Hello,

We make and sell kits of slotted aluminium rail, mostly through dealers. Customers keep asking for a ready-built axis for cameras, sensors and light tools, or as one axis of a plotter. Please design us a belt-driven linear actuator. We expect to sell 200 a year.

It should carry 5 kg, centred on the carriage, along a level rail, with at least 300 mm of stroke. It needs 33 N of working thrust, 1250 mm/s without load, and should return to a position within 1 mm. The supply is 24 V. It works indoors and dry. Keep it within 700 mm long, 150 mm wide and 95 mm high without the lead, and under 2 kg.

It must belong to our system: rails 20 mm thick and 20, 40, 60 or 80 mm wide, with M5 tee nuts in slots at 20 mm pitch. The slot mouth is 9.2 mm, narrowing at 90 degrees to 6.2 mm. The underside has to bolt flat onto a frame that runs on past both ends. The carriage should offer at least 80 x 110 mm with M5 holes on a 10 mm grid, and should also fit our rails laid flat, up to 80 mm wide, so that dealers stock only one.

Dealers keep spare motors with the NEMA 23 face (38.1 mm pilot, four holes on a 47.14 mm square, 6.35 mm shaft). Some customers will bolt on their own NEMA 17 motor instead.

A 12 mm finger must not reach the turning wheels at either end. Our orange should show there. A dealer must be able to reset the belt with ordinary hand tools, leaving the carriage in place.

This is a middle-priced product, so cost matters, but not above smooth running. We are a small assembly shop. There is no money for moulds or dies, and one person builds each unit at a bench.

Regards

## Design

**What the loads come to**

The payload is 5 kg, about 50 N, or 12.5 N on each of four wheels. The thrust is 33 N. The hardest case for the belt is full thrust with the carriage close to one end, because one strand is then very short. The hardest case for the structure is a stall, when the motor gives all it has.

**Which rail, and which way up**

The rail stands on edge, so that one belt loop can run above and below the top side slot. That slot's axis is 10 mm under the top of the rail, and both belt wheels sit level with it.

A 20 x 40 rail puts this axis 30 mm above the frame. The drive cover is 65 mm high and would hang 2.5 mm below the mounting face. A 20 x 80 rail puts the axis at 70 mm and the cover's top at 102.5 mm, over the 95 mm limit. The 20 x 60 rail puts the axis at 50 mm. The cover then clears the frame by 17.5 mm and tops out at 82.5 mm.

The carriage is 88 mm long, and the end plates reach 37 and 38 mm along the rail. A 500 mm rail leaves 500 - 88 - 37 - 38 = 337 mm of stroke. A 450 mm rail would leave 287 mm, which is too short. A 600 mm rail would make the unit about 704 mm long.

**Where the belt comes back**

Returning the belt under the rail would take a pulley of more than 60 mm diameter. At the torque chosen below that gives 0.675 / 0.03 = 22.5 N, short of 33 N. It would also block the mounting face.

The profile has a hollow between neighbouring slots, centred 10 mm below the top slot's axis, about 12 mm high and at least 5.4 mm wide. A 5 mm belt passes through it. A stock pulley with 20 teeth at 3 mm pitch has a pitch radius of 60 / 2π = 9.55 mm, which puts the return run almost at the hollow's centre. The carriage moves 60 mm a turn, or 0.3 mm for each full step of a 1.8 degree motor, so 1 mm needs no encoder.

**Motor, current and belt tension**

The thrust needs 33 N x 9.55 mm = 0.315 N m. The motor is a 55 mm long NEMA 23 stepper that holds 1.26 N m at 2.8 A. A 76 mm one would make the unit 13 + 76 + 63.5 = 152.5 mm wide, over the limit.

The driver is set to 1.5 A, which gives 1.26 x 1.5 / 2.8 = 0.675 N m, or about 70 N at a stall. The full current would give 132 N, more than this belt tension can hold.

At the motor end the strands are about 70 and 980 mm long. The short one takes 980 / 1050 = 93% of the thrust, so it needs at least 31 N of tension to stay taut at 33 N. I set 40 N a strand, and it then goes slack at 43 N.

More tension would load the motor's shaft. Motors of this size are commonly rated at about 75 N, 20 mm from the face. For the same front bearing load that is 83 N at the belt, 13 mm out. Two strands at rest pull 80 N. Near the motor end this rises to 109 N in work and 141 N at a stall. A belt set by feel can be 30 N a strand too tight, and a stall can then put up to 2 x 70 + 70 = 210 N on a belt wheel. The end plates are sized for that.

**A carriage that rolls in the slots**

A steel guide on top of the rail would be in the way of the belt's upper run, which starts level with the rail's top at both ends. The side slots already have 90 degree flanks, so four acetal V-wheels roll in them, each on two 625 bearings. They are turned, since 800 a year must do without a mould.

Two wheels stand on fixed 6 mm aluminium spacers. The other two stand on stainless eccentrics with 0.65 mm of throw, which take out the play.

The carriage plate is 88 x 127 x 3 mm in 6061-T6, laser-cut and black anodised. Its wheel holes give tracks of 40, 60, 80 and 100 mm, for rails from 20 to 80 mm wide. At the widest track the wheels reach 62 mm from the centre, still under the plate's 63.5 mm.

Each belt end passes over the plate's edge, down a 3 mm slot and back under itself with the teeth in mesh. Two cable ties close the joint. A separate clamp would only add pieces.

**End plates that find their own place**

Both end plates are 3 mm 6061-T6, laser-cut. Two 3 mm pins pressed into each butt on the rail's end. They place and square the plate and take the belt's pull, so the bench needs no jig. M5 screws in tee nuts hold the plates to the rail's side.

The belt pulls 11.5 mm from the middle of the plate. At the worst that is 210 x 11.5 = 2415 N mm, and across the 32.5 mm left between the motor plate's slots it gives 6 x 2415 / (32.5 x 9) = 50 MPa. The idler plate has 21.5 mm left at a row of screw holes and sees 75 MPa. 6061-T6 yields at about 270 MPa.

**Tightening with a spanner and a key**

Sliding an end plate by hand makes tension and squareness depend on each other. Instead, the idler's axle screws into a stainless hexagon whose collar turns in the idler plate, with the thread 2.5 mm off centre. Half a turn moves the idler 5 mm and takes up 10 mm of belt, more than three teeth. The belt at rest turns it back with only 80 N x 2.5 mm = 0.2 N m, and the tightened axle screw locks it.

The hexagon must be turned anticlockwise as seen from behind, so that the axle passes over the top. The other way, the return run would rub on the floor of the hollow.

**Covers without a mould**

Each cover has a printed black ABS body, a laser-cut orange ABS face and a printed orange back, cemented together. It slides over its end plate, hooks behind it and takes one screw into the rail's front slot.

**Lead**

The motor stands still, so its four-wire lead with a keyed plug is the unit's only cable and needs no cable chain. A tool's own cable is left to the user.

**Putting it together**

1. Press the bearings, build the carriage, roll it onto the rail and set the eccentrics.
2. Slide in the covers' tee nuts.
3. Slide on both end assemblies until the pins butt, and tighten them.
4. Thread, fold and tie the belt.
5. Turn the tensioner until the span from pulley to carriage sounds about 135 Hz at mid-stroke. Lock the axle screw.
6. Fit the covers.

To reset the belt, a dealer takes off the idler cover, loosens the axle screw and repeats step 5.

**Check against the brief**

- Stroke, 300 mm: met, 337 mm.
- Size, 700 x 150 x 95 mm: met, 604 x 132 x 82.5 mm.
- Mass, 2 kg: about 1.7 kg by estimate; to be weighed.
- Thrust, 33 N: the torque is there at low speed, and both strands stay taut at both ends of travel. Thrust at speed is to be tested.
- Speed, 1250 mm/s: 1250 rpm on 24 V; to be tested.
- Return within 1 mm: not shown. A full step is 0.3 mm, but a homing stall can shift the zero by four of them, 1.2 mm. A home switch must be added and the belt's stretch worked out; then to be tested.
- Payload, 5 kg: the plate's stress is low, 6 x (50 x 40 / 4) / (44.9 x 9) = 7 MPa at its middle row of holes; wheel wear and smooth running are to be tested.
- Rail system, flat underside, carriage size and grid: met but for three rows of holes. The slots are as given, the covers clear the frame by 17.5 mm, and the plate offers 88 x 127 mm for 80 x 110. The grid holes are plain, so tools need nuts underneath, and over the rail there are only 2.5 mm for them. A thin M5 nut takes 2.7 mm, so the three rows there must be cut at 4.2 mm, not 5.3 mm, and tapped M5 instead. Tools must clear the wheel screws' heads, 2 mm high, and the belt, which stands 2.4 mm above the plate at each end. A tool that overhangs the ends must also clear the cable ties, about 4 mm above the plate's top. On a rail laid flat the wheel screws end 1.5 mm below its underside, so whatever supports it must stay clear of them.
- Motor faces: NEMA 23 met, with a 38.6 mm hole for the pilot, four holes on 47.14 mm and a 6.35 mm pulley bore. A NEMA 17 motor bolts on, but is placed by its screws alone and needs a pulley for its own shaft, whose rating must be checked against the belt's pull.
- Fingers, 12 mm: met. The largest opening over the rail passes less than 9 mm.
- Orange at both ends, resetting by hand tools, no moulds, dry indoor use: met.
- Cost: not costed; parts and bench time must be priced before release.

**Trade-offs and open points**

- Near the motor end the shaft sees 109 N in work, and 141 N at each homing stall, against the 83 N worked out above. The supplier's sheet must confirm the rating. This is a miss until the motor is one rated for 127 N at 20 mm, or its shaft gets an outer bearing.
- A jam toward the idler can slacken a strand and let a tooth jump, so the axis is homed again after any jam. The driver must never be set above 1.5 A.
- There is no switch or bumper. The axis homes by a slow stall against the motor plate, and a crash at speed can dent or shift a plate. That stays open: each end needs a bumper, for which 37 mm of stroke are to spare.
- There is no brake, so the carriage can be pushed by hand when the power is off.
- The motor hangs beside a rail only 20 mm wide, so the unit must be bolted down.

design.py (build123d, millimetres) builds the pieces and their assembly, and ends with product, the parts list, where each made piece names the folder of its shop programs. Its other words: bodies: what moves as one, the first standing still; joins: how the copies of a body hold; joints: a tree, each at 0 in the pose drawn; stops: copies that meet at the end of a range; couples: gears, screws, belts and cables; cables: drawn only; order: each copy with the way it comes from, and how far; show: about six seconds of the product at work; stands: false if it is held, hung or bolted down; mounted: what a wall, door or bench holds; in_place: wound, tied or threaded where it sits; carries: the load of its use; yearly: how many are made in a year; spec: the ratings, loads, sizes and flows of such a product; drives: what moves each axis; tools: tool points with their payload. Part 1 of 2:

FILE: design.py
"""Belt-driven linear actuator: 20 x 60 V-slot rail, large carriage plate, NEMA 23 stepper.

x runs along the rail from its motor end, z up from its underside; the end plates are on the +y side.
"""
import math

from build123d import *


# Rail: 20 x 60 V-slot section
RAIL_LENGTH, RAIL_WIDTH, RAIL_HEIGHT, RAIL_CORNER = 500, 20, 60, 1.5
SLOT_PITCH = 20
SLOT_MOUTH, SLOT_THROAT, SLOT_LIP = 9.2, 6.2, 1.8
SLOT_CHAMBER, SLOT_DEPTH, SLOT_FLOOR = 11, 6.1, 5.6
CORE_HOLE = 4.2  # tapping size of M5
RAIL_WALL, RAIL_RIB, RAIL_FILLET = 1.8, 1.5, 0.4
SIDE = RAIL_WIDTH / 2
AXIS_Z = RAIL_HEIGHT - SLOT_PITCH / 2  # the top side slots carry the wheels, and both pulleys are level with them

# Plates
PLATE_T, PLATE_CORNER = 3, 3
M5_CLOSE, M5_HOLE = 5.3, 5.5  # ISO 273 fine on the carriage, medium elsewhere
GRID = 10
CARRIAGE_LENGTH, CARRIAGE_WIDTH = 88, 127
CARRIAGE_X = 248
WHEEL_BASE, WHEEL_TRACK = 60, 40
WHEEL_HOLES = 4  # to each side, for rails from 20 to 80 wide
ECCENTRIC_HOLE = 7.144  # 9/32 inch reamer
SQUARE_HOLES = 30
LONG_SLOT = (24.5, M5_CLOSE)
BELT_SLOT, BELT_SLOT_X = (10, 3), 38.5

MOTOR_X = -31.5  # the motor's axis, beyond the rail's end
MOTOR_PLATE_HEIGHT, MOTOR_PLATE_REACH = 60, 37
MOTOR_SLOTS, MOTOR_SLOT_LENGTH, MOTOR_SLOT_X = 5, 25, 18.5
MOTOR_PLATE_SCREWS = (11, 26)  # along the rail
PILOT_HOLE = 38.6  # clears the NEMA 23 pilot
NEMA17_HOLES, NEMA17_NOTCH = 31, 3.2  # notches for the screws of the smaller NEMA 17 frame

IDLER_PLATE_HEIGHT, IDLER_PLATE_REACH, IDLER_PLATE_OVERHANG = 38, 38, 37
IDLER_PLATE_SCREWS = (-30, -10)  # from the rail's end
IDLER_OUT, TENSIONER_HOLE = 18.5, 14
IDLER_X = RAIL_LENGTH + IDLER_OUT

# Two ISO 2338 pins in each end plate butt on the rail's end: they place and square the plate, and take the belt's pull
PIN_D, PIN_LENGTH, PIN_SPACING = 3, 6, 16
PIN_HOLE, PIN_MOUTH = PIN_D - 0.02, 3.6  # reamed for a press fit

# Covers
DRIVE_COVER, IDLER_COVER = (64, 65), (39.5, 43)
COVER_CORNER, COVER_SHEET = 2.5, 1.5
TAB_LENGTH, TAB_HEIGHT, TAB_CORNER, TAB_ROOT = 12.5, 20, 3, 1
DRIVE_TAB_SCREW, IDLER_TAB_SCREW = 6.5, 5
COVER_FLOOR, COVER_WALL, COVER_RIM, COVER_GAP = 1.5, 3.5, 2, 0.5  # the end plate's edge lies 1 deep between wall and back
COVER_SEAT = COVER_FLOOR + RAIL_WIDTH - COVER_GAP
COVER_DEPTH = COVER_SEAT + PLATE_T + 2 * COVER_GAP
BELT_WINDOW, SCREEN_DEPTH = 32, 13  # the wall toward the rail passes pulleys, pins and belt, and the motor's nuts
RAMP_SLOPE, SEAT_RAMP, SHEET_RAMP = 0.4, 1.5, 0.9  # lead-ins on the seat, and on tab and back: a cover goes on from 1 aside

# 625 ball bearing and its shim
BEARING_BORE, BEARING_D, BEARING_W = 5, 16, 5
SHIM_D, SHIM_T = 10, 1
BEARING_PAIR = 2 * BEARING_W + SHIM_T

# V-wheels and idler
WHEEL_D, WHEEL_W = 23.9, 10.2
PRELOAD = 0.06  # the eccentrics press each wheel so far into its slot
WHEEL_LAND = SLOT_MOUTH - WHEEL_D + WHEEL_TRACK - RAIL_WIDTH + 2 * PRELOAD  # the 90 degree flanks lie on the slot's
SEAT_D, RIB_D, LEAD_IN = 15.92, 14, 0.3  # the bearings are 0.08 tight and shut the rib in
IDLER_D, IDLER_TREAD_D, IDLER_TREAD_W = 25, 19.2, 7  # the flanges stand 0.5 above the belt's back

# Spacers
SPACER_D, SPACER_H, SPACER_BORE = 10, 6, 5.1
IDLER_SPACER_H = SIDE - BEARING_PAIR / 2
IDLER_SPACER_D, IDLER_BOSS = 24, (8.5, 1)  # it bears on the plate all round the tensioner's hole, and its boss on the inner ring alone
ECCENTRIC_AF, COLLAR_D, COLLAR_H = 8, 7.1, 2.5  # the collar has 0.04 of play
THROW = 0.65  # 0.8 would leave a skin of 0.2 beside the bore
TENSIONER_AF, TENSIONER_COLLAR, TENSIONER_THROW = 19, TENSIONER_HOLE - 0.2, 2.5  # half a turn moves the idler 5 and takes up 10 of belt
CARRIAGE_Z = AXIS_Z + BEARING_PAIR / 2 + SHIM_T + SPACER_H  # the plate's underside, 2.5 above the rail

# GT3 belt, 3 mm pitch, and its ties
BELT_PITCH, BELT_W, BELT_T = 3, 5, 2.4
TOOTH_H, TOOTH_W, CORD_DEPTH = 1.14, 1.7, 0.38
BELT_BACK, BELT_BEND = BELT_T - TOOTH_H - CORD_DEPTH, 4
TAIL_X, TAIL_TEETH = 57.5, 4  # each tail meshes with the run so far from the carriage's middle
DOUBLED = (TAIL_X - TAIL_TEETH * BELT_PITCH / 2, TAIL_X + TAIL_TEETH * BELT_PITCH / 2)
DOUBLED_TOP, DOUBLED_T = CARRIAGE_Z + 2.5, 4
BELT_BAR = (BELT_SLOT_X + BELT_SLOT[1] / 2, CARRIAGE_LENGTH / 2)  # the belt wraps the plate between slot and edge
TIE_X = (TAIL_X - BELT_PITCH, TAIL_X + BELT_PITCH)
TIE_W, TIE_T, TIE_HEAD, TIE_BITE = 2.5, 1, (4.5, 4.5, 3.5), 0.2

# Stock GT3 pulley, 60 mm a turn
PULLEY_TEETH, PULLEY_W = 20, 6
PITCH_D = PULLEY_TEETH * BELT_PITCH / math.pi
PULLEY_D = PITCH_D - 2 * CORD_DEPTH
GROOVE_R, GROOVE_DEPTH, GROOVE_FLARE, TIP_R = 0.9, 1.2, 12, 0.25  # the 3 mm GT groove, 2.4 wide over its rounded tips
FLANGE_D, FLANGE_T, FLANGE_FLAT, FLANGE_FLARE = 22, 1, 19, 0.3
HUB_D, HUB_H = 17, 6
GRUB_D, GRUB_LENGTH = 3, 5
GRUB_Z = -(PULLEY_W / 2 + FLANGE_T + HUB_H / 2)
GRUB_ANGLES = (90, 0)  # the first bears on the shaft's flat

# Stepper motor: NEMA 23 face, pilot and shaft; 1.8 degree steps, 0.3 mm at the carriage
MOTOR_SQUARE, MOTOR_LENGTH, MOTOR_FLANGE = 56.4, 55, 5
MOTOR_HOLES, MOTOR_HOLE, PILOT_D, PILOT_H = 47.14, 5.2, 38.1, 1.6
SHAFT_D, SHAFT_LENGTH, SHAFT_FLAT, FLAT_LENGTH = 6.35, 20.6, 5.8, 17
FRONT_CAP, REAR_CAP, SEAM = 11.5, 10, 0.3
NOTCH_AT, NOTCH_R, NOTCH_EDGE, FLANGE_CORNER = 19.1, 3.5, 1.5, 4
STACK = MOTOR_LENGTH - FRONT_CAP - REAR_CAP
POLES, POLE_TEETH, POLE_NECK, POLE_SHOE, YOKE = 8, 5, 6, 1.6, 24.5
ROTOR_D, ROTOR_TEETH, AIR_GAP, MAGNET = 38, 50, 0.1, (34, 2)
STATOR_BORE = ROTOR_D + 2 * AIR_GAP
TOOTH_GAP, SHOE_GAP = (0.9, 1.3), 4  # depth and width between teeth, and width between poles
COIL_W, COIL_HEAD, INSULATOR_T = 3.5, 4.5, 1
MOTOR_BEARING, BOSS_D, SHOULDER_D, WAVE_WASHER = (8, 22, 7), 27, 10.5, (21.5, 17, 0.5)  # 608 bearings
FRONT_BEARING_Z, REAR_BEARING_Z = -8.5, -53
CAP_ROOM, CAP_GAP = (6, 7.5), 0.5  # depth of the front and the rear cap round the coils
TIE_SCREW_AT, TIE_SCREW, TIE_SCREW_HOLE = (15, 24.8), (3, 48), (3.4, 5.8, 3)
LEAD_Z, GROMMET = -49.5, (9, 16, 8)
TONGUE_LENGTH, TONGUE_W, TONGUE_T = 7, (12, 5), 0.7  # it backs the sleeve; width at root and tip
SLEEVE_D, SLEEVE_BORE, SLEEVE_FROM, SLEEVE_STRAIGHT, SLEEVE_BEND = 6.5, 4.6, 2, 13, 8
WIRE_D = 1.5
PLUG, PLUG_PITCH, PLUG_PIN_Z, PLUG_AT = (16, 15, 11), 3.5, 4, (18, 92, 0)

# M5 screws, lock nuts, and tee nuts for the 6 mm slot
LOW_HEAD_D, LOW_HEAD_H = 8.7, 2
WHEEL_SCREW, IDLER_SCREW, MOTOR_SCREW, PLATE_SCREW = 27, 25, 16, 8
LOCK_NUT_AF, LOCK_NUT_H, LOCK_NUT_THREAD = 8, 5, 3.7
TEE_NUT_LENGTH = 10
TEE_NUT_NECK, TEE_NUT_WINGS, TEE_NUT_FOOT = (5.9, 1.4), (10, 1.4), (6, 3.4)  # width and height; the screws engage 4.6, as in a full nut

BASE = (Align.CENTER, Align.CENTER, Align.MIN)
TOP = (Align.CENTER, Align.CENTER, Align.MAX)


def mirrored(half):
    """A profile from its half: the points, then the same with the second coordinate turned over."""
    return [*half, *[(u, -v) for u, v in reversed(half)]]


def upright(profile):
    """A closed (radius, height) profile, ready to revolve about Z."""
    with BuildSketch(Plane.XZ) as section:
        with BuildLine():
            Polyline(*profile, close=True)
        make_face()
    return section.sketch


# ---------------------------------------------------------------- rail and plates

def rail_section():
    cells = [k * SLOT_PITCH for k in (-1, 0, 1)]
    floor, lip = SIDE - SLOT_DEPTH, SIDE - SLOT_LIP
    slot = mirrored([
        (floor, SLOT_FLOOR / 2), (floor + (SLOT_CHAMBER - SLOT_FLOOR) / 2, SLOT_CHAMBER / 2), (lip, SLOT_CHAMBER / 2), (lip, SLOT_THROAT / 2),
        (SIDE - (SLOT_MOUTH - SLOT_THROAT) / 2, SLOT_THROAT / 2), (SIDE + 1, SLOT_MOUTH / 2 + 1)])
    rib = floor - SLOT_FLOOR / 2 - RAIL_RIB * math.sqrt(2)
    waist = SLOT_PITCH / 2 - SLOT_CHAMBER / 2 - RAIL_WALL
    quarter = [(SIDE - RAIL_WALL, waist), (SLOT_PITCH / 2 - waist + rib, waist), (floor + rib, SLOT_PITCH / 2 - floor)]
    hollow = mirrored([*quarter, *[(-u, v) for u, v in reversed(quarter)]])
    with BuildSketch() as section:
        RectangleRounded(RAIL_WIDTH, RAIL_HEIGHT, RAIL_CORNER)
        with Locations(*[Location((0, v), turn) for v in cells for turn in (0, 180)], Location((0, cells[0]), -90), Location((0, cells[-1]), 90)):
            Polygon(*reversed(slot), align=None, mode=Mode.SUBTRACT)
        with GridLocations(0, SLOT_PITCH, 1, 2):
            Polygon(*hollow, align=None, mode=Mode.SUBTRACT)
        lips = [v for e in section.edges() if e.length < 2 * RAIL_FILLET for v in e.vertices()]
        fillet([v for v in section.vertices() if abs(v.X) < lip + 0.01 and abs(v.Y) < cells[-1] + lip + 0.01 and v not in lips], RAIL_FILLET)
        with GridLocations(0, SLOT_PITCH, 1, 3):
            Circle(CORE_HOLE / 2, mode=Mode.SUBTRACT)
    return section.sketch


def make_rail():
    section = rail_section()
    with BuildPart() as rail:
        with BuildSketch(Plane.YZ):
            add(section)
        extrude(amount=RAIL_LENGTH)
    return rail.part


def carriage_holes():
    """The M5 holes, and the reamed ones that take an eccentric."""
    columns = (-WHEEL_BASE / 2, 0, WHEEL_BASE / 2)
    rows = [WHEEL_TRACK / 2 + k * GRID for k in range(WHEEL_HOLES)]
    plain = [(x, y) for x in columns for y in rows]
    plain += [(s * 2 * GRID, k * GRID) for s in (-1, 1) for k in range(-5, 6)]
    plain += [(s * GRID, k * GRID) for s in (-1, 1) for k in (-3, -2, 0, 2, 3)]
    plain += [(0, k * GRID) for k in (-1, 0, 1)]
    plain += [(s * SQUARE_HOLES / 2, t * SQUARE_HOLES / 2) for s in (-1, 1) for t in (-1, 1)]
    return plain, [(x, -y) for x in columns for y in rows]


def make_carriage_plate():
    plain, reamed = carriage_holes()
    with BuildPart() as plate:
        with BuildSketch():
            RectangleRounded(CARRIAGE_LENGTH, CARRIAGE_WIDTH, PLATE_CORNER)
            with Locations(*plain):
                Circle(M5_CLOSE / 2, mode=Mode.SUBTRACT)
            with Locations(*reamed):
                Circle(ECCENTRIC_HOLE / 2, mode=Mode.SUBTRACT)
            with GridLocations(WHEEL_BASE, 0, 2, 1):
                SlotOverall(*LONG_SLOT, rotation=90, mode=Mode.SUBTRACT)
            with GridLocations(2 * BELT_SLOT_X, SLOT_PITCH, 2, 3):
                SlotOverall(*BELT_SLOT, rotation=90, mode=Mode.SUBTRACT)
        extrude(amount=PLATE_T)
    return plate.part


MOTOR_PINS, IDLER_PINS = ([(x, s * PIN_SPACING / 2, PLATE_T) for s in (-1, 1)] for x in (-MOTOR_X - PIN_D / 2, PIN_D / 2))


def make_motor_plate():
    """Origin on the motor's axis."""
    with BuildPart() as plate:
        with BuildSketch():
            with Locations((-MOTOR_PLATE_HEIGHT / 2, 0)):
                RectangleRounded(MOTOR_PLATE_HEIGHT / 2 - MOTOR_X + MOTOR_PLATE_REACH, MOTOR_PLATE_HEIGHT, PLATE_CORNER, align=(Align.MIN, Align.CENTER))
            Circle(PILOT_HOLE / 2, mode=Mode.SUBTRACT)
            for turn in (45, -45):
                SlotCenterToCenter(NEMA17_HOLES * math.sqrt(2), NEMA17_NOTCH, rotation=turn, mode=Mode.SUBTRACT)
            with GridLocations(MOTOR_HOLES, MOTOR_HOLES, 2, 2):
                Circle(M5_HOLE / 2, mode=Mode.SUBTRACT)
            with Locations((MOTOR_SLOT_X - MOTOR_X, 0)), GridLocations(0, GRID, 1, MOTOR_SLOTS):
                SlotOverall(MOTOR_SLOT_LENGTH, M5_HOLE, mode=Mode.SUBTRACT)
        extrude(amount=PLATE_T)
        with Locations(*MOTOR_PINS):
            CounterSinkHole(PIN_HOLE / 2, PIN_MOUTH / 2, counter_sink_angle=90)
    return plate.part


def make_idler_plate():
    """Origin at the rail's end."""
    with BuildPart() as plate:
        with BuildSketch():
            with Locations((-IDLER_PLATE_REACH, 0)):
                RectangleRounded(IDLER_PLATE_REACH + IDLER_PLATE_OVERHANG, IDLER_PLATE_HEIGHT, PLATE_CORNER, align=(Align.MIN, Align.CENTER))
            with Locations(*[(x, 0) for x in IDLER_PLATE_SCREWS]), GridLocations(0, GRID, 1, 3):
                Circle(M5_HOLE / 2, mode=Mode.SUBTRACT)
            with Locations((IDLER_OUT, -TENSIONER_THROW)):
                Circle(TENSIONER_HOLE / 2, mode=Mode.SUBTRACT)
        extrude(amount=PLATE_T)
        with Locations(*IDLER_PINS):
            CounterSinkHole(PIN_HOLE / 2, PIN_MOUTH / 2, counter_sink_angle=90)
    return plate.part


# ---------------------------------------------------------------- covers: origin at the rail's end, the tab toward +X

def cover_outline(size, screw_at):
    with BuildSketch() as outline:
        RectangleRounded(*size, COVER_CORNER, align=(Align.MAX, Align.CENTER))
        RectangleRounded(2 * TAB_LENGTH, TAB_HEIGHT, TAB_CORNER)
        fillet([v for v in outline.vertices() if abs(v.X) < 0.01 and abs(v.Y) < TAB_HEIGHT / 2 + 0.01], TAB_ROOT)
        with Locations((screw_at, 0)):
            Circle(M5_HOLE / 2, mode=Mode.SUBTRACT)
    return outline.sketch


def cover_face(size, screw_at):
    outline = cover_outline(size, screw_at)
    with BuildPart() as face:
        extrude(outline, amount=COVER_SHEET)
    return face.part


def ramp(x, z, rise):
    """The side view of a lead-in that ends at x, where it lies by rise off the face at z."""
    with BuildSketch(Plane.XZ) as side:
        with BuildLine():
            Polyline((x - abs(rise) / RAMP_SLOPE, z), (x, z), (x, z + rise), close=True)
        make_face()
    return side.sketch


def cover_body(size, screw_at, screen):
    """A floor with the tab, a wall that seats on the end plate, and a rim round the plate's edge."""
    length, height = size
    outline = cover_outline(size, screw_at)
    seat_ramp, tab_ramp = ramp(0, COVER_SEAT, -SEAT_RAMP), ramp(TAB_LENGTH, COVER_FLOOR, -SHEET_RAMP)
    with BuildPart() as body:
        extrude(outline, amount=COVER_FLOOR)
        for thickness, depth in ((COVER_WALL, COVER_SEAT), (COVER_RIM, COVER_DEPTH)):
            with BuildSketch(), Locations((-length / 2, 0)):
                RectangleRounded(length, height, COVER_CORNER)
                RectangleRounded(length - 2 * thickness, height - 2 * thickness, 1, mode=Mode.SUBTRACT)
            extrude(amount=depth)
        for width, sill in ((BELT_WINDOW, COVER_FLOOR), (height - 2 * COVER_WALL, screen), (height - 2 * COVER_RIM, COVER_SEAT)):
            with Locations((0, 0, sill)):
                Box(4 * COVER_WALL, width, COVER_DEPTH, align=BASE, mode=Mode.SUBTRACT)
        for side in (seat_ramp, tab_ramp):
            extrude(side, amount=height / 2 - COVER_RIM, both=True, mode=Mode.SUBTRACT)
    return body.part


def cover_back(size):
    """A fork that hooks behind the end plate when the cover is slid on."""
    length, height = size
    tip_ramp = ramp(0, 0, SHEET_RAMP)
    with BuildPart() as back:
        with BuildSketch():
            RectangleRounded(length, height, COVER_CORNER, align=(Align.MAX, Align.CENTER))
            RectangleRounded(2 * (length - COVER_WALL), height - 2 * COVER_WALL, COVER_CORNER, mode=Mode.SUBTRACT)
        extrude(amount=COVER_SHEET)
        extrude(tip_ramp, amount=height / 2 - COVER_RIM, both=True, mode=Mode.SUBTRACT)
    return back.part


def make_drive_cover_body():
    return cover_body(DRIVE_COVER, DRIVE_TAB_SCREW, SCREEN_DEPTH)


def make_drive_cover_face():
    return cover_face(DRIVE_COVER, DRIVE_TAB_SCREW)


def make_drive_cover_back():
    return cover_back(DRIVE_COVER)


def make_idler_cover_body():
    return cover_body(IDLER_COVER, IDLER_TAB_SCREW, COVER_SEAT)


def make_idler_cover_face():
    return cover_face(IDLER_COVER, IDLER_TAB_SCREW)


def make_idler_cover_back():
    return cover_back(IDLER_COVER)


# ---------------------------------------------------------------- turned pieces

def tyre(tread):
    """A tread round two 625 seats, with a rib between them as thick as the shim."""
    seats = [(SEAT_D / 2 + LEAD_IN, WHEEL_W / 2), (SEAT_D / 2, WHEEL_W / 2 - LEAD_IN), (SEAT_D / 2, SHIM_T / 2), (RIB_D / 2, SHIM_T / 2)]
    section = upright(mirrored(tread + seats))
    with BuildPart() as wheel:
        revolve(section, Axis.Z)
    return wheel.part


def make_v_wheel():
    return tyre([(WHEEL_D / 2, WHEEL_LAND / 2), (WHEEL_D / 2 - (WHEEL_W - WHEEL_LAND) / 2, WHEEL_W / 2)])


def make_idler():
    rim, tread = IDLER_D / 2, IDLER_TREAD_W / 2
    return tyre([(IDLER_TREAD_D / 2, tread), (rim - LEAD_IN, tread), (rim, tread + LEAD_IN), (rim, WHEEL_W / 2 - LEAD_IN), (rim - LEAD_IN, WHEEL_W / 2)])


def make_wheel_spacer():
    with BuildPart() as tube:
        with BuildSketch():
            Circle(SPACER_D / 2)
            Circle(SPACER_BORE / 2, mode=Mode.SUBTRACT)
        extrude(amount=SPACER_H)
        chamfer(tube.edges().filter_by(GeomType.CIRCLE), LEAD_IN)
    return tube.part


def make_idler_spacer():
    with BuildPart() as spacer:
        Cylinder(IDLER_SPACER_D / 2, IDLER_SPACER_H - IDLER_BOSS[1], align=BASE)
        chamfer(spacer.edges().filter_by(GeomType.CIRCLE), LEAD_IN)
        Cylinder(IDLER_BOSS[0] / 2, IDLER_SPACER_H, align=BASE)
        Hole(SPACER_BORE / 2)
        chamfer(spacer.edges().filter_by(GeomType.CIRCLE).group_by(SortBy.RADIUS)[0], LEAD_IN)
    return spacer.part


def eccentric(across_flats, collar_d, lead_in, throw, bore):
    """A hexagon for the spanner, a collar that turns in the plate and ends short of its far face, and a hole off centre."""
    with BuildPart() as bush:
        with BuildSketch():
            RegularPolygon(across_flats / 2, 6, major_radius=False)
        extrude(amount=SPACER_H)
        with BuildSketch(Plane.XY.offset(SPACER_H)):
            Circle(collar_d / 2)
        extrude(amount=COLLAR_H)
        chamfer(bush.edges().sort_by(Axis.Z)[-1], lead_in)
        with Locations((throw, 0, SPACER_H + COLLAR_H)):
            Hole(bore / 2)
    return bush.part


def make_eccentric_spacer():
    return eccentric(ECCENTRIC_AF, COLLAR_D, LEAD_IN / 2, THROW, SPACER_BORE)


def make_tensioner():
    """Tapped M5, it is the nut of the idler's axle: that screw clamps the plate between it and the idler's spacer."""
    return eccentric(TENSIONER_AF, TENSIONER_COLLAR, LEAD_IN, TENSIONER_THROW, BEARING_BORE)


def pulley_section():
    centre, flare = PULLEY_D / 2 - GROOVE_DEPTH + GROOVE_R, math.radians(GROOVE_FLARE)
    foot = Vector(centre - GROOVE_R * math.sin(flare), GROOVE_R * math.cos(flare))
    tip = foot + Vector(math.cos(flare), math.sin(flare)) * GROOVE_DEPTH
    with BuildSketch() as groove:
        with BuildLine():
            ThreePointArc(foot, (centre - GROOVE_R, 0), (foot.X, -foot.Y))
            Polyline(foot, tip, (tip.X, -tip.Y), (foot.X, -foot.Y))
        make_face()
    with BuildSketch() as section:
        Circle(PULLEY_D / 2)
        with PolarLocations(0, PULLEY_TEETH):
            add(groove.sketch, mode=Mode.SUBTRACT)
        fillet([v for v in section.vertices() if math.hypot(v.X, v.Y) > PULLEY_D / 2 - 0.01], TIP_R)
    return section.sketch


def make_pulley():
    """Origin in the belt's middle plane. The bore is H7 on the motor's shaft, and both flanges flare away from the belt."""
    half, top = PULLEY_W / 2, PULLEY_W / 2 + FLANGE_T
    teeth = pulley_section()
    flange = [(0, half), (FLANGE_FLAT / 2, half), (FLANGE_D / 2, half + FLANGE_FLARE), (FLANGE_D / 2, top + FLANGE_FLARE), (FLANGE_FLAT / 2, top), (0, top)]
    flanges = [upright([(r, s * z) for r, z in flange]) for s in (1, -1)]
    with BuildPart() as pulley:
        extrude(teeth, amount=half, both=True)
        for section in flanges:
            revolve(section, Axis.Z)
        with Locations((0, 0, -top)):
            Cylinder(HUB_D / 2, HUB_H, align=TOP)
        Hole(SHAFT_D / 2)
        chamfer(pulley.edges().group_by(Axis.Z)[0], LEAD_IN)
        with Locations(*[Location((0, 0, GRUB_Z), a) * Rot(0, 90, 0) for a in GRUB_ANGLES]):
            Cylinder(GRUB_D / 2, HUB_D, align=BASE, mode=Mode.SUBTRACT)
    return pulley.part


def ring(outside, bore, height):
    with BuildPart() as washer:
        with BuildSketch():
            Circle(outside / 2)
            Circle(bore / 2, mode=Mode.SUBTRACT)
        extrude(amount=height)
    return washer.part


# ---------------------------------------------------------------- belt and ties

# One open belt. At each end it passes over the carriage plate's edge, down the belt slot and back under itself, teeth in mesh.

def belt_line(turns, inward):
    """The line that lies inward of the cords, toward the teeth. turns: (x, z, radius of the cords); a negative radius bends the belt backward."""
    spans = []
    for (x0, z0, r0), (x1, z1, r1) in zip(turns, turns[1:]):
        heading = math.atan2(z1 - z0, x1 - x0) - math.asin((r1 - r0) / math.hypot(x1 - x0, z1 - z0))
        left = Vector(-math.sin(heading), math.cos(heading))
        spans.append((Vector(x0, z0) - left * (r0 - inward), Vector(x1, z1) - left * (r1 - inward)))
    with BuildLine() as line:
        for (start, end), following in zip(spans, spans[1:] + [None]):
            Line(start, end)
            if following:
                TangentArc(end, following[0], tangent=end - start)
    return line.wire()


def toothed_side(turns, meshed):
    """The belt's toothed side. meshed: points of its cords where a tooth stands; the others lie evenly between. Their root fillets are left off"""
    cords = belt_line(turns, 0)
    length = cords.length

    def point(run, height=0):
        return cords @ (run / length) + (cords % (run / length)).rotate(Axis.Z, 90) * (CORD_DEPTH + height)

    marks = sorted(cords.param_at_point(at) * length for at in meshed)
    teeth = marks[:1]
    for start, end in zip(marks, marks[1:]):
        count = round((end - start) / BELT_PITCH)
        teeth += [start + (end - start) * (k + 1) / count for k in range(count)]
    roots = [point(s) for s in (0, *[s + way * TOOTH_W / 2 for s in teeth for way in (-1, 1)], length)]
    lands = [Edge.make_line(a, b) for a, b in zip(roots[::2], roots[1::2])]
    return Wire(lands + [Edge.make_three_point_arc(a, point(s, TOOTH_H), b) for s, a, b in zip(teeth, roots[1::2], roots[2::2])])


def make_belt():
    """In the plane of the rail, X along it and Y up: from one tail round the plate's bar, the pulley, the idler and the other bar to the other tail."""
    tail, run, wrap = DOUBLED_TOP - DOUBLED_T + BELT_BACK, DOUBLED_TOP - BELT_BACK, TOOTH_H + CORD_DEPTH
    (slot, edge), under, over = BELT_BAR, CARRIAGE_Z, CARRIAGE_Z + PLATE_T
    fold = [(DOUBLED[1], tail, 0), (DOUBLED[0], tail - BELT_BEND, -BELT_BEND), (edge, under, wrap), (slot, under, wrap), (slot, over, wrap), (edge, over, wrap),
            (DOUBLED[0], run + BELT_BEND, -BELT_BEND), (DOUBLED[1], run - BELT_BEND, BELT_BEND)]
    turns = [*[(CARRIAGE_X - x, z, r) for x, z, r in fold], (MOTOR_X, AXIS_Z, PITCH_D / 2), (IDLER_X, AXIS_Z, IDLER_TREAD_D / 2 + wrap),
             *[(CARRIAGE_X + x, z, r) for x, z, r in reversed(fold)]]
    in_ties = [(DOUBLED[1] - BELT_PITCH / 2, tail), (DOUBLED[0] + BELT_PITCH / 2, tail), (DOUBLED[0] + BELT_PITCH, run), (DOUBLED[1] - BELT_PITCH, run)]
    in_pulley = [Vector(MOTOR_X, AXIS_Z) + Vector(-PITCH_D / 2, 0).rotate(Axis.Z, k * 360 / PULLEY_TEETH) for k in (-4, 4)]
    back = belt_line(turns, -BELT_BACK)
    front = toothed_side(turns, [(CARRIAGE_X + s * x, z) for s in (-1, 1) for x, z in in_ties] + in_pulley)
    side = Face(Wire([*back.edges(), *front.edges(), *[Edge.make_line(back @ end, front @ end) for end in (0, 1)]]))
    with BuildPart() as belt:
        extrude(side, amount=BELT_W, dir=(0, 0, 1), clean=False)
    return belt.part


def make_cable_tie():
    """Drawn tight into the doubled belt, which runs along Z; the head is toward +Y."""
    wide, high = BELT_W - TIE_BITE, DOUBLED_T - 2 * TIE_BITE
    with BuildPart() as tie:
        with BuildSketch():
            RectangleRounded(wide + 2 * TIE_T, high + 2 * TIE_T, TIE_T + 0.3)
            RectangleRounded(wide, high, 0.3, mode=Mode.SUBTRACT)
        extrude(amount=TIE_W / 2, both=True)
        with BuildSketch(Plane.XZ.offset(-high / 2 - TIE_T / 2)), Locations((TIE_T, 0)):
            RectangleRounded(TIE_HEAD[0], TIE_HEAD[1] - 0.3, 0.8)
        extrude(amount=-TIE_HEAD[2])
        with Locations((TIE_T, high / 2 + TIE_T / 2 + TIE_HEAD[2], 0)):
            Box(TIE_T, 2, TIE_W)
    return tie.part


# ---------------------------------------------------------------- stepper motor: origin on its face, the shaft toward +Z

def motor_outline():
    """The square frame, its corners hollowed for the screws' heads."""
    with BuildSketch() as outline:
        Rectangle(MOTOR_SQUARE, MOTOR_SQUARE)
        with GridLocations(2 * NOTCH_AT + MOTOR_SQUARE, 2 * NOTCH_AT + MOTOR_SQUARE, 2, 2):
            RectangleRounded(MOTOR_SQUARE, MOTOR_SQUARE, NOTCH_R, mode=Mode.SUBTRACT)
        fillet([v for v in outline.vertices() if max(abs(v.X), abs(v.Y)) > MOTOR_SQUARE / 2 - 0.01], NOTCH_EDGE)
    return outline.sketch


def octagon(across):
    """The room inside the yoke, with a flat behind each pole."""
    with BuildSketch() as room:
        RegularPolygon(across, POLES, major_radius=False, rotation=180 / POLES)
    return room.sketch


TIE_SCREWS = [Rot(0, 0, 90 * k) * Pos(*TIE_SCREW_AT) for k in range(4)]


def make_motor_front_cap():
    outline, room = motor_outline(), octagon(YOKE + CAP_GAP)
    with BuildPart() as cap:
        extrude(outline, amount=-FRONT_CAP)
        with BuildSketch():
            RectangleRounded(MOTOR_SQUARE, MOTOR_SQUARE, FLANGE_CORNER)
            with GridLocations(MOTOR_HOLES, MOTOR_HOLES, 2, 2):
                Circle(MOTOR_HOLE / 2, mode=Mode.SUBTRACT)
        extrude(amount=-MOTOR_FLANGE)
        Cylinder(PILOT_D / 2, PILOT_H, align=BASE)
        chamfer(cap.edges().sort_by(Axis.Z)[-1], LEAD_IN)
        with BuildSketch(Plane.XY.offset(-FRONT_CAP)):
            add(room)
        extrude(amount=CAP_ROOM[0], mode=Mode.SUBTRACT)
        with Locations((0, 0, FRONT_BEARING_Z)):
            Cylinder(BOSS_D / 2, MOTOR_BEARING[2], align=BASE)
            Cylinder(MOTOR_BEARING[1] / 2, MOTOR_BEARING[2], align=BASE, mode=Mode.SUBTRACT)
            Cylinder(WAVE_WASHER[1] / 2, MOTOR_BEARING[2] + CAP_GAP, align=BASE, mode=Mode.SUBTRACT)
        Cylinder(MOTOR_BEARING[0] / 2 + CAP_GAP, MOTOR_LENGTH, mode=Mode.SUBTRACT)
        with Locations(*TIE_SCREWS):
            Cylinder(TIE_SCREW[0] / 2, MOTOR_LENGTH, mode=Mode.SUBTRACT)
    return cap.part


def make_motor_stator():
    """The lamination stack: eight poles of five teeth."""
    outline, step, shoe = motor_outline(), 360 / ROTOR_TEETH, STATOR_BORE / 2 + POLE_SHOE
    yoke = octagon(YOKE)
    with BuildSketch() as room:
        add(yoke)
        Circle(shoe, mode=Mode.SUBTRACT)
        with PolarLocations(YOKE, POLES):
            Rectangle(YOKE / 2, POLE_NECK, mode=Mode.SUBTRACT)
        Circle(STATOR_BORE / 2)
        with PolarLocations(shoe, POLES, start_angle=180 / POLES):
            Rectangle(SHOE_GAP, SHOE_GAP)
        for k in range(POLE_TEETH - 1):
            with PolarLocations(STATOR_BORE / 2, POLES, start_angle=(k + 1 - POLE_TEETH / 2) * step):
                Rectangle(2 * TOOTH_GAP[0], TOOTH_GAP[1])
        with Locations(*TIE_SCREWS):
            Circle(TIE_SCREW_HOLE[0] / 2)
    with BuildPart() as stator:
        extrude(outline, amount=STACK)
        chamfer(stator.edges().filter_by(Axis.Z, reverse=True), SEAM)
        extrude(room.sketch, amount=STACK, mode=Mode.SUBTRACT)
    return stator.part


def make_motor_insulator():
    outside, inside = octagon(YOKE + 0.4), octagon(YOKE - 0.2)
    with BuildPart() as insulator:
        with BuildSketch():
            add(outside)
            add(inside, mode=Mode.SUBTRACT)
            with PolarLocations(YOKE, POLES):
                Rectangle(YOKE - STATOR_BORE / 2 - 0.5, POLE_NECK, align=(Align.MAX, Align.CENTER))
        extrude(amount=INSULATOR_T)
    return insulator.part


def make_motor_winding():
    """A coil round each pole, and the wires that link them at the rear."""
    inside, outside, reach = STATOR_BORE / 2 + POLE_SHOE + 0.1, YOKE - 0.3, STACK / 2 + INSULATOR_T
    with BuildPart() as winding:
        with BuildSketch(*[Plane.YZ.rotated((0, 0, 360 / POLES * k)).offset(inside) for k in range(POLES)]):
            RectangleRounded(POLE_NECK + 2 * COIL_W, 2 * (reach + COIL_HEAD), COIL_HEAD)
            Rectangle(POLE_NECK, 2 * reach, mode=Mode.SUBTRACT)
        extrude(amount=outside - inside)
        with BuildSketch(Plane.XY.offset(-reach - 1)):
            Circle(outside - 0.2)
            Circle(outside - 1.2, mode=Mode.SUBTRACT)
        extrude(amount=-1)
    return winding.part


def make_motor_rear_cap():
    outline, room = motor_outline(), octagon(YOKE + CAP_GAP)
    with BuildPart() as cap:
        with BuildSketch(Plane.XY.offset(-MOTOR_LENGTH)):
            add(outline)
        extrude(amount=REAR_CAP)
        chamfer(cap.edges().group_by(Axis.Z)[0], 2 * SEAM)
        with BuildSketch(Plane.XY.offset(REAR_CAP - MOTOR_LENGTH)):
            add(room)
        extrude(amount=-CAP_ROOM[1], mode=Mode.SUBTRACT)
        with Locations((0, 0, REAR_BEARING_Z - WAVE_WASHER[2])):
            Cylinder(BOSS_D / 2, MOTOR_BEARING[2] + WAVE_WASHER[2], align=BASE)
            Cylinder(MOTOR_BEARING[1] / 2, REAR_CAP, align=BASE, mode=Mode.SUBTRACT)
            Cylinder(MOTOR_BEARING[0] / 2 + CAP_GAP, REAR_CAP, mode=Mode.SUBTRACT)
        with Locations(Location((MOTOR_SQUARE / 2, 0, LEAD_Z), (0, 90, 0))):
            Cylinder(SLEEVE_BORE / 2, 2 * (MOTOR_SQUARE / 2 - YOKE), mode=Mode.SUBTRACT)
        with Locations(*[at * Location((0, 0, -MOTOR_LENGTH), (180, 0, 0)) for at in TIE_SCREWS]):
            CounterBoreHole(TIE_SCREW_HOLE[0] / 2, TIE_SCREW_HOLE[1] / 2, TIE_SCREW_HOLE[2])
    return cap.part


def make_motor_rotor():
    """Shaft, and two toothed halves, half a tooth apart, round the magnet."""
    middle, half = -FRONT_CAP - STACK / 2, (STACK - MAGNET[1]) / 2 - 1
    rear_shoulder = REAR_BEARING_Z + MOTOR_BEARING[2]
    with BuildPart() as rotor:
        for d, z0, z1 in ((SHAFT_D, 0, SHAFT_LENGTH), (MOTOR_BEARING[0], REAR_BEARING_Z, PILOT_H), (SHOULDER_D, rear_shoulder, FRONT_BEARING_Z)):
            with Locations((0, 0, z0)):
                Cylinder(d / 2, z1 - z0, align=BASE)
        chamfer(rotor.edges().sort_by(Axis.Z)[-1], LEAD_IN)
        with Locations((0, SHAFT_FLAT - SHAFT_D / 2, SHAFT_LENGTH)):
            Box(SHAFT_D, SHAFT_D, FLAT_LENGTH, align=(Align.CENTER, Align.MIN, Align.MAX), mode=Mode.SUBTRACT)
        with Locations((0, 0, middle)):
            Cylinder(MAGNET[0] / 2, MAGNET[1])
        for way, turn in ((1, 0), (-1, 180 / ROTOR_TEETH)):
            with BuildSketch(Plane.XY.offset(middle + way * MAGNET[1] / 2)):
                Circle(ROTOR_D / 2)
                with PolarLocations(ROTOR_D / 2, ROTOR_TEETH, start_angle=turn):
                    Rectangle(2 * TOOTH_GAP[0], TOOTH_GAP[1], mode=Mode.SUBTRACT)
            extrude(amount=way * half)
    return rotor.part


def make_motor_grommet():
    """Its axis, along Z, is the lead's."""
    with BuildPart() as grommet:
        with BuildSketch():
            RectangleRounded(GROMMET[2], GROMMET[1], 1)
        extrude(amount=GROMMET[0])
        chamfer(grommet.edges().group_by(Axis.Z)[-1], 0.5)
        with BuildSketch(Plane.YZ.offset(GROMMET[2] / 2)):
            Polygon(*[(y, z) for z, y in mirrored([(GROMMET[0] - 1, TONGUE_W[0] / 2), (GROMMET[0] + TONGUE_LENGTH, TONGUE_W[1] / 2)])], align=None)
        extrude(amount=TONGUE_T, dir=(-1, 0, 0))
        with Locations((0, 0, GROMMET[0])):
            CounterBoreHole(SLEEVE_BORE / 2, SLEEVE_D / 2, GROMMET[0] - SLEEVE_FROM)
    return grommet.part


def make_motor_sleeve():
    """Leaves the grommet along X and droops."""
    with BuildPart() as sleeve:
        with BuildLine() as path:
            straight = Line((SLEEVE_FROM, 0), (SLEEVE_STRAIGHT, 0))
            JernArc(straight @ 1, straight % 1, SLEEVE_BEND, -90)
        with BuildSketch(Plane.YZ.offset(SLEEVE_FROM)):
            Circle(SLEEVE_D / 2)
            Circle(SLEEVE_BORE / 2, mode=Mode.SUBTRACT)
        sweep(path=path.wire())
    return sleeve.part


def make_motor_plug():
    """Four screw terminals; the wires enter from -Y, and the keyed nose points to +Y."""
    wide, long, high = PLUG
    with BuildPart() as plug:
        Box(wide, long / 2, high, align=(Align.CENTER, Align.MIN, Align.MIN))
        with BuildSketch(Plane.XZ.offset(-long / 2)), Locations((0, PLUG_PIN_Z)), GridLocations(PLUG_PITCH, 0, 4, 1):
            Trapezoid(3.2, 5, 82)
        extrude(amount=-long / 2)
        with Locations((0, long / 4, high)), GridLocations(PLUG_PITCH, 0, 4, 1):
            Hole(1.3, 3)
        with Locations(Location((0, 0, PLUG_PIN_Z), (90, 0, 0))), GridLocations(PLUG_PITCH, 0, 4, 1):
            Hole(1.1, 3)
    return plug.part


# ---------------------------------------------------------------- standard parts

def bearing_inner_ring(bore, outside, width):
    return ring(bore + 0.32 * (outside - bore), bore, width)


def bearing_outer_ring(bore, outside, width):
    """With its balls and shields, which lie 0.3 under the faces."""
    shield, race = bore / 2 + 0.165 * (outside - bore), outside / 2 - 0.11 * (outside - bore)
    section = upright([(r, z + width / 2) for r, z in mirrored([(outside / 2, width / 2 - 0.2), (outside / 2 - 0.2, width / 2), (race, width / 2), (race, width / 2 - 0.3), (shield, width / 2 - 0.3)])])
    with BuildPart() as outer:
        revolve(section, Axis.Z)
    return outer.part


def socket_screw(d, length, head, key, depth):
    """head: its (radius, height) outline, from the bearing face up."""
    top = head[-1][1]
    section = upright([(0, -length), (0.38 * d, -length), (d / 2, 0.12 * d - length), (d / 2, 0), *head, (0, top)])
    with BuildPart() as screw:
        revolve(section, Axis.Z)
        with BuildSketch(Plane.XY.offset(top)):
            RegularPolygon(key / 2, 6, major_radius=False)
        extrude(amount=-depth, mode=Mode.SUBTRACT)
    return screw.part


def make_low_head_screw(length):
    r = LOW_HEAD_D / 2
    return socket_screw(5, length, [(r, 0), (r, LOW_HEAD_H - 0.5), (r - 0.5, LOW_HEAD_H)], 3, 2.2)


def make_motor_screw():
    """ISO 4762 M5."""
    return socket_screw(5, MOTOR_SCREW, [(4.25, 0), (4.25, 4.5), (3.85, 5)], 4, 2.75)


def make_stop_pin():
    """ISO 2338."""
    with BuildPart() as pin:
        Cylinder(PIN_D / 2, PIN_LENGTH, align=BASE)
        chamfer(pin.edges().filter_by(GeomType.CIRCLE), LEAD_IN)
    return pin.part


def make_grub_screw():
    """ISO 4026."""
    with BuildPart() as screw:
        Cylinder(GRUB_D / 2, GRUB_LENGTH, align=TOP)
        chamfer(screw.edges().sort_by(Axis.Z)[0], 0.36)
        with BuildSketch():
            RegularPolygon(0.75, 6, major_radius=False)
        extrude(amount=-1.6, mode=Mode.SUBTRACT)
    return screw.part


def make_button_screw():
    """ISO 7380 M5 x 8."""
    with BuildPart() as screw:
        with BuildSketch(Plane.XZ):
            with BuildLine():
                Polyline((1.9, 2.75), (0, 2.75), (0, -8), (1.9, -8), (2.5, -7.4), (2.5, 0), (4.75, 0), (4.75, 0.4))
                RadiusArc((1.9, 2.75), (4.75, 0.4), 5)
            make_face()
        revolve(axis=Axis.Z)
        with BuildSketch(Plane.XY.offset(2.75)):
            RegularPolygon(1.5, 6, major_radius=False)
        extrude(amount=-1.7, mode=Mode.SUBTRACT)
    return screw.part


def make_lock_nut():
    """DIN 985 M5."""
    flat = LOCK_NUT_AF / 2
    section = upright([(2.5, 0), (flat, 0), (4.65, 0.4), (4.65, LOCK_NUT_THREAD - 0.4), (3.9, LOCK_NUT_THREAD), (3.9, LOCK_NUT_H - 0.5), (3.4, LOCK_NUT_H), (2.5, LOCK_NUT_H)])
    with BuildPart() as lock_nut:
        revolve(section, Axis.Z)
        with BuildSketch():
            RegularPolygon(flat, 6, major_radius=False)
        extrude(amount=LOCK_NUT_H, mode=Mode.INTERSECT)
    return lock_nut.part


def make_tee_nut():
    """Origin on the face that bears on the slot's lips; it slides along X, its neck between the lips."""
    (neck, rise), (wings, edge), (foot, depth) = TEE_NUT_NECK, TEE_NUT_WINGS, TEE_NUT_FOOT
    half = [(rise, neck / 2), (0, neck / 2), (0, wings / 2), (-edge, wings / 2), (-depth, foot / 2)]
    with BuildPart() as tee_nut:
        with BuildSketch(Plane.YZ):
            Polygon(*[(y, z) for z, y in reversed(mirrored(half))], align=None)
        extrude(amount=TEE_NUT_LENGTH / 2, both=True)
        Hole(2.5)
    return tee_nut.part


# ---------------------------------------------------------------- places

FRONT, BACK, DOWN = (90, 0, 0), (-90, 0, 0), (180, 0, 0)  # a piece's Z toward -y, +y, -z
PLATE_BACK = SIDE + PLATE_T
WHEELS = [(CARRIAGE_X + s * WHEEL_BASE / 2 + (THROW if t < 0 else 0), t * WHEEL_TRACK / 2) for t in (1, -1) for s in (-1, 1)]
MOTOR = Location((MOTOR_X, PLATE_BACK, AXIS_Z), FRONT)
IDLER_PLATE = Location((RAIL_LENGTH, PLATE_BACK, AXIS_Z), FRONT)
PULLEY = Location((MOTOR_X, 0, AXIS_Z), FRONT)
IDLER = Location((IDLER_X, 0, AXIS_Z), FRONT)
HUBS = [Location((x, y, AXIS_Z)) for x, y in WHEELS] + [IDLER]
BEARINGS = [hub * Pos(0, 0, z) for hub in HUBS for z in (SHIM_T / 2, -SHIM_T / 2 - BEARING_W)]
MOTOR_BOLTS = [(MOTOR_X + s * MOTOR_HOLES / 2, AXIS_Z + t * MOTOR_HOLES / 2) for t in (1, -1) for s in (-1, 1)]
PLATE_BOLTS = [(x, z) for z in (AXIS_Z, AXIS_Z - SLOT_PITCH) for x in MOTOR_PLATE_SCREWS] + [(RAIL_LENGTH + x, AXIS_Z) for x in IDLER_PLATE_SCREWS]
TAB_BOLTS = (DRIVE_TAB_SCREW, RAIL_LENGTH - IDLER_TAB_SCREW)
COVER_FRONT = -SIDE - COVER_FLOOR
# 337 mm of stroke, from end plate to end plate
TRAVEL = (MOTOR_PLATE_REACH + CARRIAGE_LENGTH / 2 - CARRIAGE_X, RAIL_LENGTH - IDLER_PLATE_REACH - CARRIAGE_LENGTH / 2 - CARRIAGE_X)


def drive_cover(y):
    return Location((0, y, AXIS_Z), BACK)


def idler_cover(y):
    return Location((RAIL_LENGTH, y, AXIS_Z), (-90, 0, 180))

if __name__ == "__main__":
    v_wheel, shim, lock_nut, tee_nut = make_v_wheel(), ring(SHIM_D, BEARING_BORE + 0.1, SHIM_T), make_lock_nut(), make_tee_nut()
    inner_ring, outer_ring = (part(BEARING_BORE, BEARING_D, BEARING_W) for part in (bearing_inner_ring, bearing_outer_ring))
    wheel_spacer, eccentric_spacer, cable_tie = make_wheel_spacer(), make_eccentric_spacer(), make_cable_tie()
    wheel_screw, idler_screw, plate_screw = (make_low_head_screw(length) for length in (WHEEL_SCREW, IDLER_SCREW, PLATE_SCREW))
    motor_screw, button_screw, grub_screw, stop_pin = make_motor_screw(), make_button_screw(), make_grub_screw(), make_stop_pin()
    insulator = make_motor_insulator()
    motor_inner, motor_outer = bearing_inner_ring(*MOTOR_BEARING), bearing_outer_ring(*MOTOR_BEARING)
    tie_screw = socket_screw(*TIE_SCREW, [(2.75, 0), (2.75, 2.4), (2.4, 2.8)], 2.5, 1.6)
    assembly = Compound(children=[
        Location((0, 0, RAIL_HEIGHT / 2)) * make_rail(),  # Rail-1
        Location((CARRIAGE_X, 0, CARRIAGE_Z)) * make_carriage_plate(),  # Carriage plate-1
        *[hub * v_wheel for hub in HUBS[:4]],  # V-wheel
        *[at * inner_ring for at in BEARINGS],  # Bearing inner ring
        *[at * outer_ring for at in BEARINGS],  # Bearing outer ring
        *[hub * Pos(0, 0, -SHIM_T / 2) * shim for hub in HUBS],  # Shim
        *[hub * Pos(0, 0, BEARING_PAIR / 2) * shim for hub in HUBS[:4]],  # Shim
        *[Location((x, y, CARRIAGE_Z - SPACER_H)) * wheel_spacer for x, y in WHEELS[:2]],  # Wheel spacer
        *[Location((x - THROW, y, CARRIAGE_Z - SPACER_H)) * eccentric_spacer for x, y in WHEELS[2:]],  # Eccentric spacer
        *[Location((x, y, CARRIAGE_Z + PLATE_T)) * wheel_screw for x, y in WHEELS],  # Wheel screw
        *[Location((x, y, AXIS_Z - BEARING_PAIR / 2), DOWN) * lock_nut for x, y in WHEELS],  # Lock nut
        MOTOR * make_motor_plate(),  # Motor plate-1
        MOTOR * make_motor_front_cap(),  # Motor front cap-1
        MOTOR * Pos(0, 0, -FRONT_CAP - STACK) * make_motor_stator(),  # Motor stator-1
        *[MOTOR * Pos(0, 0, z) * insulator for z in (-FRONT_CAP, -FRONT_CAP - STACK - INSULATOR_T)],  # Motor insulator
        MOTOR * Pos(0, 0, -FRONT_CAP - STACK / 2) * make_motor_winding(),  # Motor winding-1
        MOTOR * make_motor_rear_cap(),  # Motor rear cap-1
        MOTOR * make_motor_rotor(),  # Motor rotor-1
        *[MOTOR * Pos(0, 0, z) * motor_inner for z in (FRONT_BEARING_Z, REAR_BEARING_Z)],  # Motor bearing inner ring
        *[MOTOR * Pos(0, 0, z) * motor_outer for z in (FRONT_BEARING_Z, REAR_BEARING_Z)],  # Motor bearing outer ring
        MOTOR * Pos(0, 0, REAR_BEARING_Z - WAVE_WASHER[2]) * ring(*WAVE_WASHER),  # Motor wave washer-1
        *[MOTOR * at * Location((0, 0, TIE_SCREW_HOLE[2] - MOTOR_LENGTH), DOWN) * tie_screw for at in TIE_SCREWS],  # Motor tie screw
        MOTOR * Location((MOTOR_SQUARE / 2, 0, LEAD_Z), (0, 90, 0)) * make_motor_grommet(),  # Motor grommet-1
        MOTOR * Pos(MOTOR_SQUARE / 2, 0, LEAD_Z) * make_motor_sleeve(),  # Motor sleeve-1
        Location(PLUG_AT) * make_motor_plug(),  # Motor plug-1
        *[Location((x, PLATE_BACK + MOTOR_FLANGE, z), BACK) * motor_screw for x, z in MOTOR_BOLTS],  # Motor screw
        *[Location((x, SIDE, z), FRONT) * lock_nut for x, z in MOTOR_BOLTS],  # Lock nut
        PULLEY * make_pulley(),  # Pulley-1
        *[PULLEY * Location((0, 0, GRUB_Z), a) * Location((r + GRUB_LENGTH, 0, 0), (0, 90, 0)) * grub_screw for a, r in zip(GRUB_ANGLES, (SHAFT_FLAT - SHAFT_D / 2, SHAFT_D / 2))],  # Grub screw
        IDLER_PLATE * make_idler_plate(),  # Idler plate-1
        *[plate * Pos(x, y) * stop_pin for plate, pins in ((MOTOR, MOTOR_PINS), (IDLER_PLATE, IDLER_PINS)) for x, y, z in pins],  # Stop pin
        IDLER * make_idler(),  # Idler-1
        IDLER * Pos(0, 0, -SIDE) * make_idler_spacer(),  # Idler spacer-1
        IDLER * Pos(0, 0, BEARING_PAIR / 2) * idler_screw,  # Idler screw-1
        IDLER_PLATE * Location((IDLER_OUT, -TENSIONER_THROW, -SPACER_H), 90) * make_tensioner(),  # Tensioner-1
        *[Location((x, PLATE_BACK, z), BACK) * plate_screw for x, z in PLATE_BOLTS],  # Plate screw
        *[Location((x, SIDE - SLOT_LIP, z), BACK) * tee_nut for x, z in PLATE_BOLTS],  # Tee nut
        *[Location((x, SLOT_LIP - SIDE, AXIS_Z), FRONT) * tee_nut for x in TAB_BOLTS],  # Tee nut
        Location((0, BELT_W / 2, 0), FRONT) * make_belt(),  # Belt-1
        *[Location((CARRIAGE_X + s * x, 0, DOUBLED_TOP - DOUBLED_T / 2), (90, 90 * s * t, 0)) * cable_tie for s in (-1, 1) for x, t in zip(TIE_X, (1, -1))],  # Cable tie
        drive_cover(COVER_FRONT) * make_drive_cover_body(),  # Drive cover body-1
        drive_cover(COVER_FRONT - COVER_SHEET) * make_drive_cover_face(),  # Drive cover face-1
        drive_cover(PLATE_BACK + COVER_GAP) * make_drive_cover_back(),  # Drive cover back-1
        idler_cover(COVER_FRONT) * make_idler_cover_body(),  # Idler cover body-1
        idler_cover(COVER_FRONT - COVER_SHEET) * make_idler_cover_face(),  # Idler cover face-1
        idler_cover(PLATE_BACK + COVER_GAP) * make_idler_cover_back(),  # Idler cover back-1
        *[Location((x, COVER_FRONT - COVER_SHEET, AXIS_Z), FRONT) * button_screw for x in TAB_BOLTS],  # Cover screw
    ])


# ---------------------------------------------------------------- product

def copies(name, *numbers):
    return [f"{name}-{n}" for n in numbers]


def made(name, material, finish):
    return {name: {"folder": name.lower().replace(" ", "_").replace("-", "_"), "material": material, "finish": finish}}


def m5(male, start, end):
    return [{"male": male, "d": 5, "pitch": 0.8, "from": [0, 0, start], "to": [0, 0, end]}]


def low_head(length, locked=""):
    return {"bought": f"low-head socket screw M5x{length}{locked}", "material": "steel", "finish": "blackened steel", "threads": m5(True, 0, -length)}


def nut(name, start, end):
    return {"bought": name, "material": "steel", "finish": "zinc steel", "threads": m5(False, start, end)}


def motor_part(material, finish, grams):
    return {"bought": "NEMA 23 stepper motor 1.26 Nm 2.8 A 24 V", "material": material, "finish": finish, "grams": grams}  # 24 V is the chopper's supply, not the coils' rating


def grub_thread(angle):
    way = Vector(1, 0).rotate(Axis.Z, angle)
    return {"male": False, "d": GRUB_D, "pitch": 0.5, **{end: [round(way.X) * d / 2, round(way.Y) * d / 2, GRUB_Z] for end, d in (("from", HUB_D), ("to", SHAFT_D))}}


def put(names, way=None, travel=30):
    step = {"put": [names] if isinstance(names, str) else names}
    return {**step, "from": way, "travel": travel} if way else step


def bearing(n):
    return [f"Bearing inner ring-{n}", f"Bearing outer ring-{n}"]


def wheel_group(name, tyre_copy, n, axis):
    other = [-a for a in axis]
    return {"group": name, "steps": [put(tyre_copy), put(bearing(2 * n - 1), axis), put(f"Shim-{n}", other), put(bearing(2 * n), other)]}


def wire(k, finish):
    """From a coil of the motor through grommet and sleeve to the plug's terminal k."""
    across, along = (0.85 * s for s in ((1, -1), (1, 1), (-1, -1), (-1, 1))[k])
    x, y = MOTOR_X + MOTOR_SQUARE / 2 + SLEEVE_STRAIGHT, PLATE_BACK - LEAD_Z + along
    r, pin = SLEEVE_BEND + across, PLUG_AT[0] + (1.5 - k) * PLUG_PITCH
    return {"d": WIRE_D, "finish": finish, "through": [
        ["frame", [MOTOR_X + YOKE - 0.3, y, AXIS_Z + across], PLUS_X], ["frame", [x, y, AXIS_Z + across], PLUS_X],
        ["frame", [x + r * math.sqrt(0.5), y, AXIS_Z - SLEEVE_BEND + r * math.sqrt(0.5)], [1, 0, -1]], ["frame", [x + r, y, AXIS_Z - SLEEVE_BEND], MINUS_Z],
        ["frame", [pin, y + 2, 20], MINUS_Z], ["frame", [pin, PLUG_AT[1] - 8, PLUG_PIN_Z], PLUS_Y], ["frame", [pin, PLUG_AT[1] + 3, PLUG_PIN_Z], PLUS_Y]]}


PLUS_X, MINUS_X, PLUS_Y, MINUS_Y, PLUS_Z, MINUS_Z = [1, 0, 0], [-1, 0, 0], [0, 1, 0], [0, -1, 0], [0, 0, 1], [0, 0, -1]
FOUR = (1, 2, 3, 4)
ROTOR = ["Motor rotor-1", *copies("Motor bearing inner ring", 1, 2)]
STATOR = ["Motor front cap-1", "Motor stator-1", "Motor rear cap-1", *copies("Motor insulator", 1, 2), "Motor winding-1",
          *copies("Motor bearing outer ring", 1, 2), "Motor wave washer-1", *copies("Motor tie screw", *FOUR), "Motor grommet-1", "Motor sleeve-1"]
# The driver's current limits the thrust to 71 N, and the radial rating of the motor's shaft limits the belt's tension. Both strands stay taut in running, and in a stall
# toward the motor. The axis is homed that way, against the motor plate at 20 mm/s; the host's soft limits then keep it off both plates.
HOLDING_TORQUE, FULL_CURRENT, SET_CURRENT = 1.26, 2.8, 1.5  # N m at the full current; A a phase
STALL_TORQUE = HOLDING_TORQUE * SET_CURRENT / FULL_CURRENT
THRUST, PEAK_THRUST, BELT_TENSION = 33, 70, 40  # N in running, at a stall, and in each strand at rest
OVERTENSION = 30  # N more in each strand of a belt that is set by feel
BLACK_PLATE = ("aluminium 6061-T6", "#262626 anodised aluminium")
ORANGE_ABS = ("ABS", "#f45e08 plastic")

product = {
    "name": "Belt-driven linear actuator, 20 x 60 rail, large gantry, NEMA 23",
    "yearly": 200,
    "pieces": {
        **made("Rail", "aluminium 6063-T6", "aluminium"),
        **made("Carriage plate", *BLACK_PLATE), **made("Motor plate", *BLACK_PLATE), **made("Idler plate", *BLACK_PLATE),
        **made("V-wheel", "acetal (POM)", "black plastic"), **made("Idler", "acetal (POM)", "black plastic"),
        **made("Wheel spacer", "aluminium 6061-T6", "aluminium"), **made("Idler spacer", *BLACK_PLATE),
        **made("Eccentric spacer", "stainless steel 303", "stainless steel"), **made("Tensioner", "stainless steel 303", "stainless steel"),
        **made("Drive cover body", "ABS", "black plastic"), **made("Drive cover face", *ORANGE_ABS), **made("Drive cover back", *ORANGE_ABS),
        **made("Idler cover body", "ABS", "black plastic"), **made("Idler cover face", *ORANGE_ABS), **made("Idler cover back", *ORANGE_ABS),
        "Motor front cap": motor_part("aluminium", "black paint", 55), "Motor rear cap": motor_part("aluminium", "black paint", 40),
        "Motor stator": motor_part("steel", "black paint", 270), "Motor rotor": motor_part("steel", "steel", 235),
        "Motor winding": motor_part("copper", "copper", 56), "Motor insulator": motor_part("PA6", "white plastic", 0.5),
        "Motor bearing inner ring": motor_part("steel", "steel", 3), "Motor bearing outer ring": motor_part("steel", "steel", 9),
        "Motor wave washer": motor_part("spring steel", "steel", 0.5), "Motor tie screw": motor_part("steel", "zinc steel", 3),
        "Motor grommet": motor_part("rubber", "black rubber", 1), "Motor sleeve": motor_part("PVC", "dark grey plastic", 0.5),
        "Motor plug": {"bought": "4-pole keyed terminal plug, 3.5 mm pitch, 8 A", "material": "PA6", "finish": "black plastic", "grams": 4},
        "Pulley": {"bought": "GT3 timing pulley, 20 teeth, 3 mm pitch, 6.35 bore, two flanges", "material": "aluminium", "finish": "aluminium", "threads": [grub_thread(a) for a in GRUB_ANGLES]},
        "Belt": {"bought": "GT3 timing belt, 3 mm pitch, 5 mm wide, open length", "material": "rubber CR", "finish": "black rubber", "grams": 14},
        "Cable tie": {"bought": "cable tie 2.5 x 100", "material": "PA6", "finish": "black plastic", "grams": 0.2},
        "Bearing inner ring": {"bought": "BEARING 625"}, "Bearing outer ring": {"bought": "BEARING 625"},
        "Shim": {"bought": "shim washer DIN 988 5x10x1", "material": "steel", "finish": "steel"},
        "Stop pin": {"bought": f"ISO2338 {PIN_D}x{PIN_LENGTH}"},
        "Wheel screw": low_head(WHEEL_SCREW), "Motor screw": {"bought": f"ISO4762 M5x{MOTOR_SCREW}", "finish": "stainless steel"},  # 2 N m
        "Idler screw": low_head(IDLER_SCREW, " with locking patch"),  # 2.5 N m
        "Plate screw": low_head(PLATE_SCREW, " with locking patch"),  # 1.5 N m
        "Cover screw": {"bought": "ISO7380 M5x8", "finish": "stainless steel"},  # 0.5 N m on the plastic tab; bought with a locking patch
        "Grub screw": {"bought": "ISO4026 M3x5"},  # bought with a locking patch
        "Lock nut": nut("nylon-insert lock nut DIN 985 M5", 0, LOCK_NUT_THREAD),
        "Tee nut": nut("sliding tee nut M5, 20 series", -TEE_NUT_FOOT[1], TEE_NUT_NECK[1]),
    },
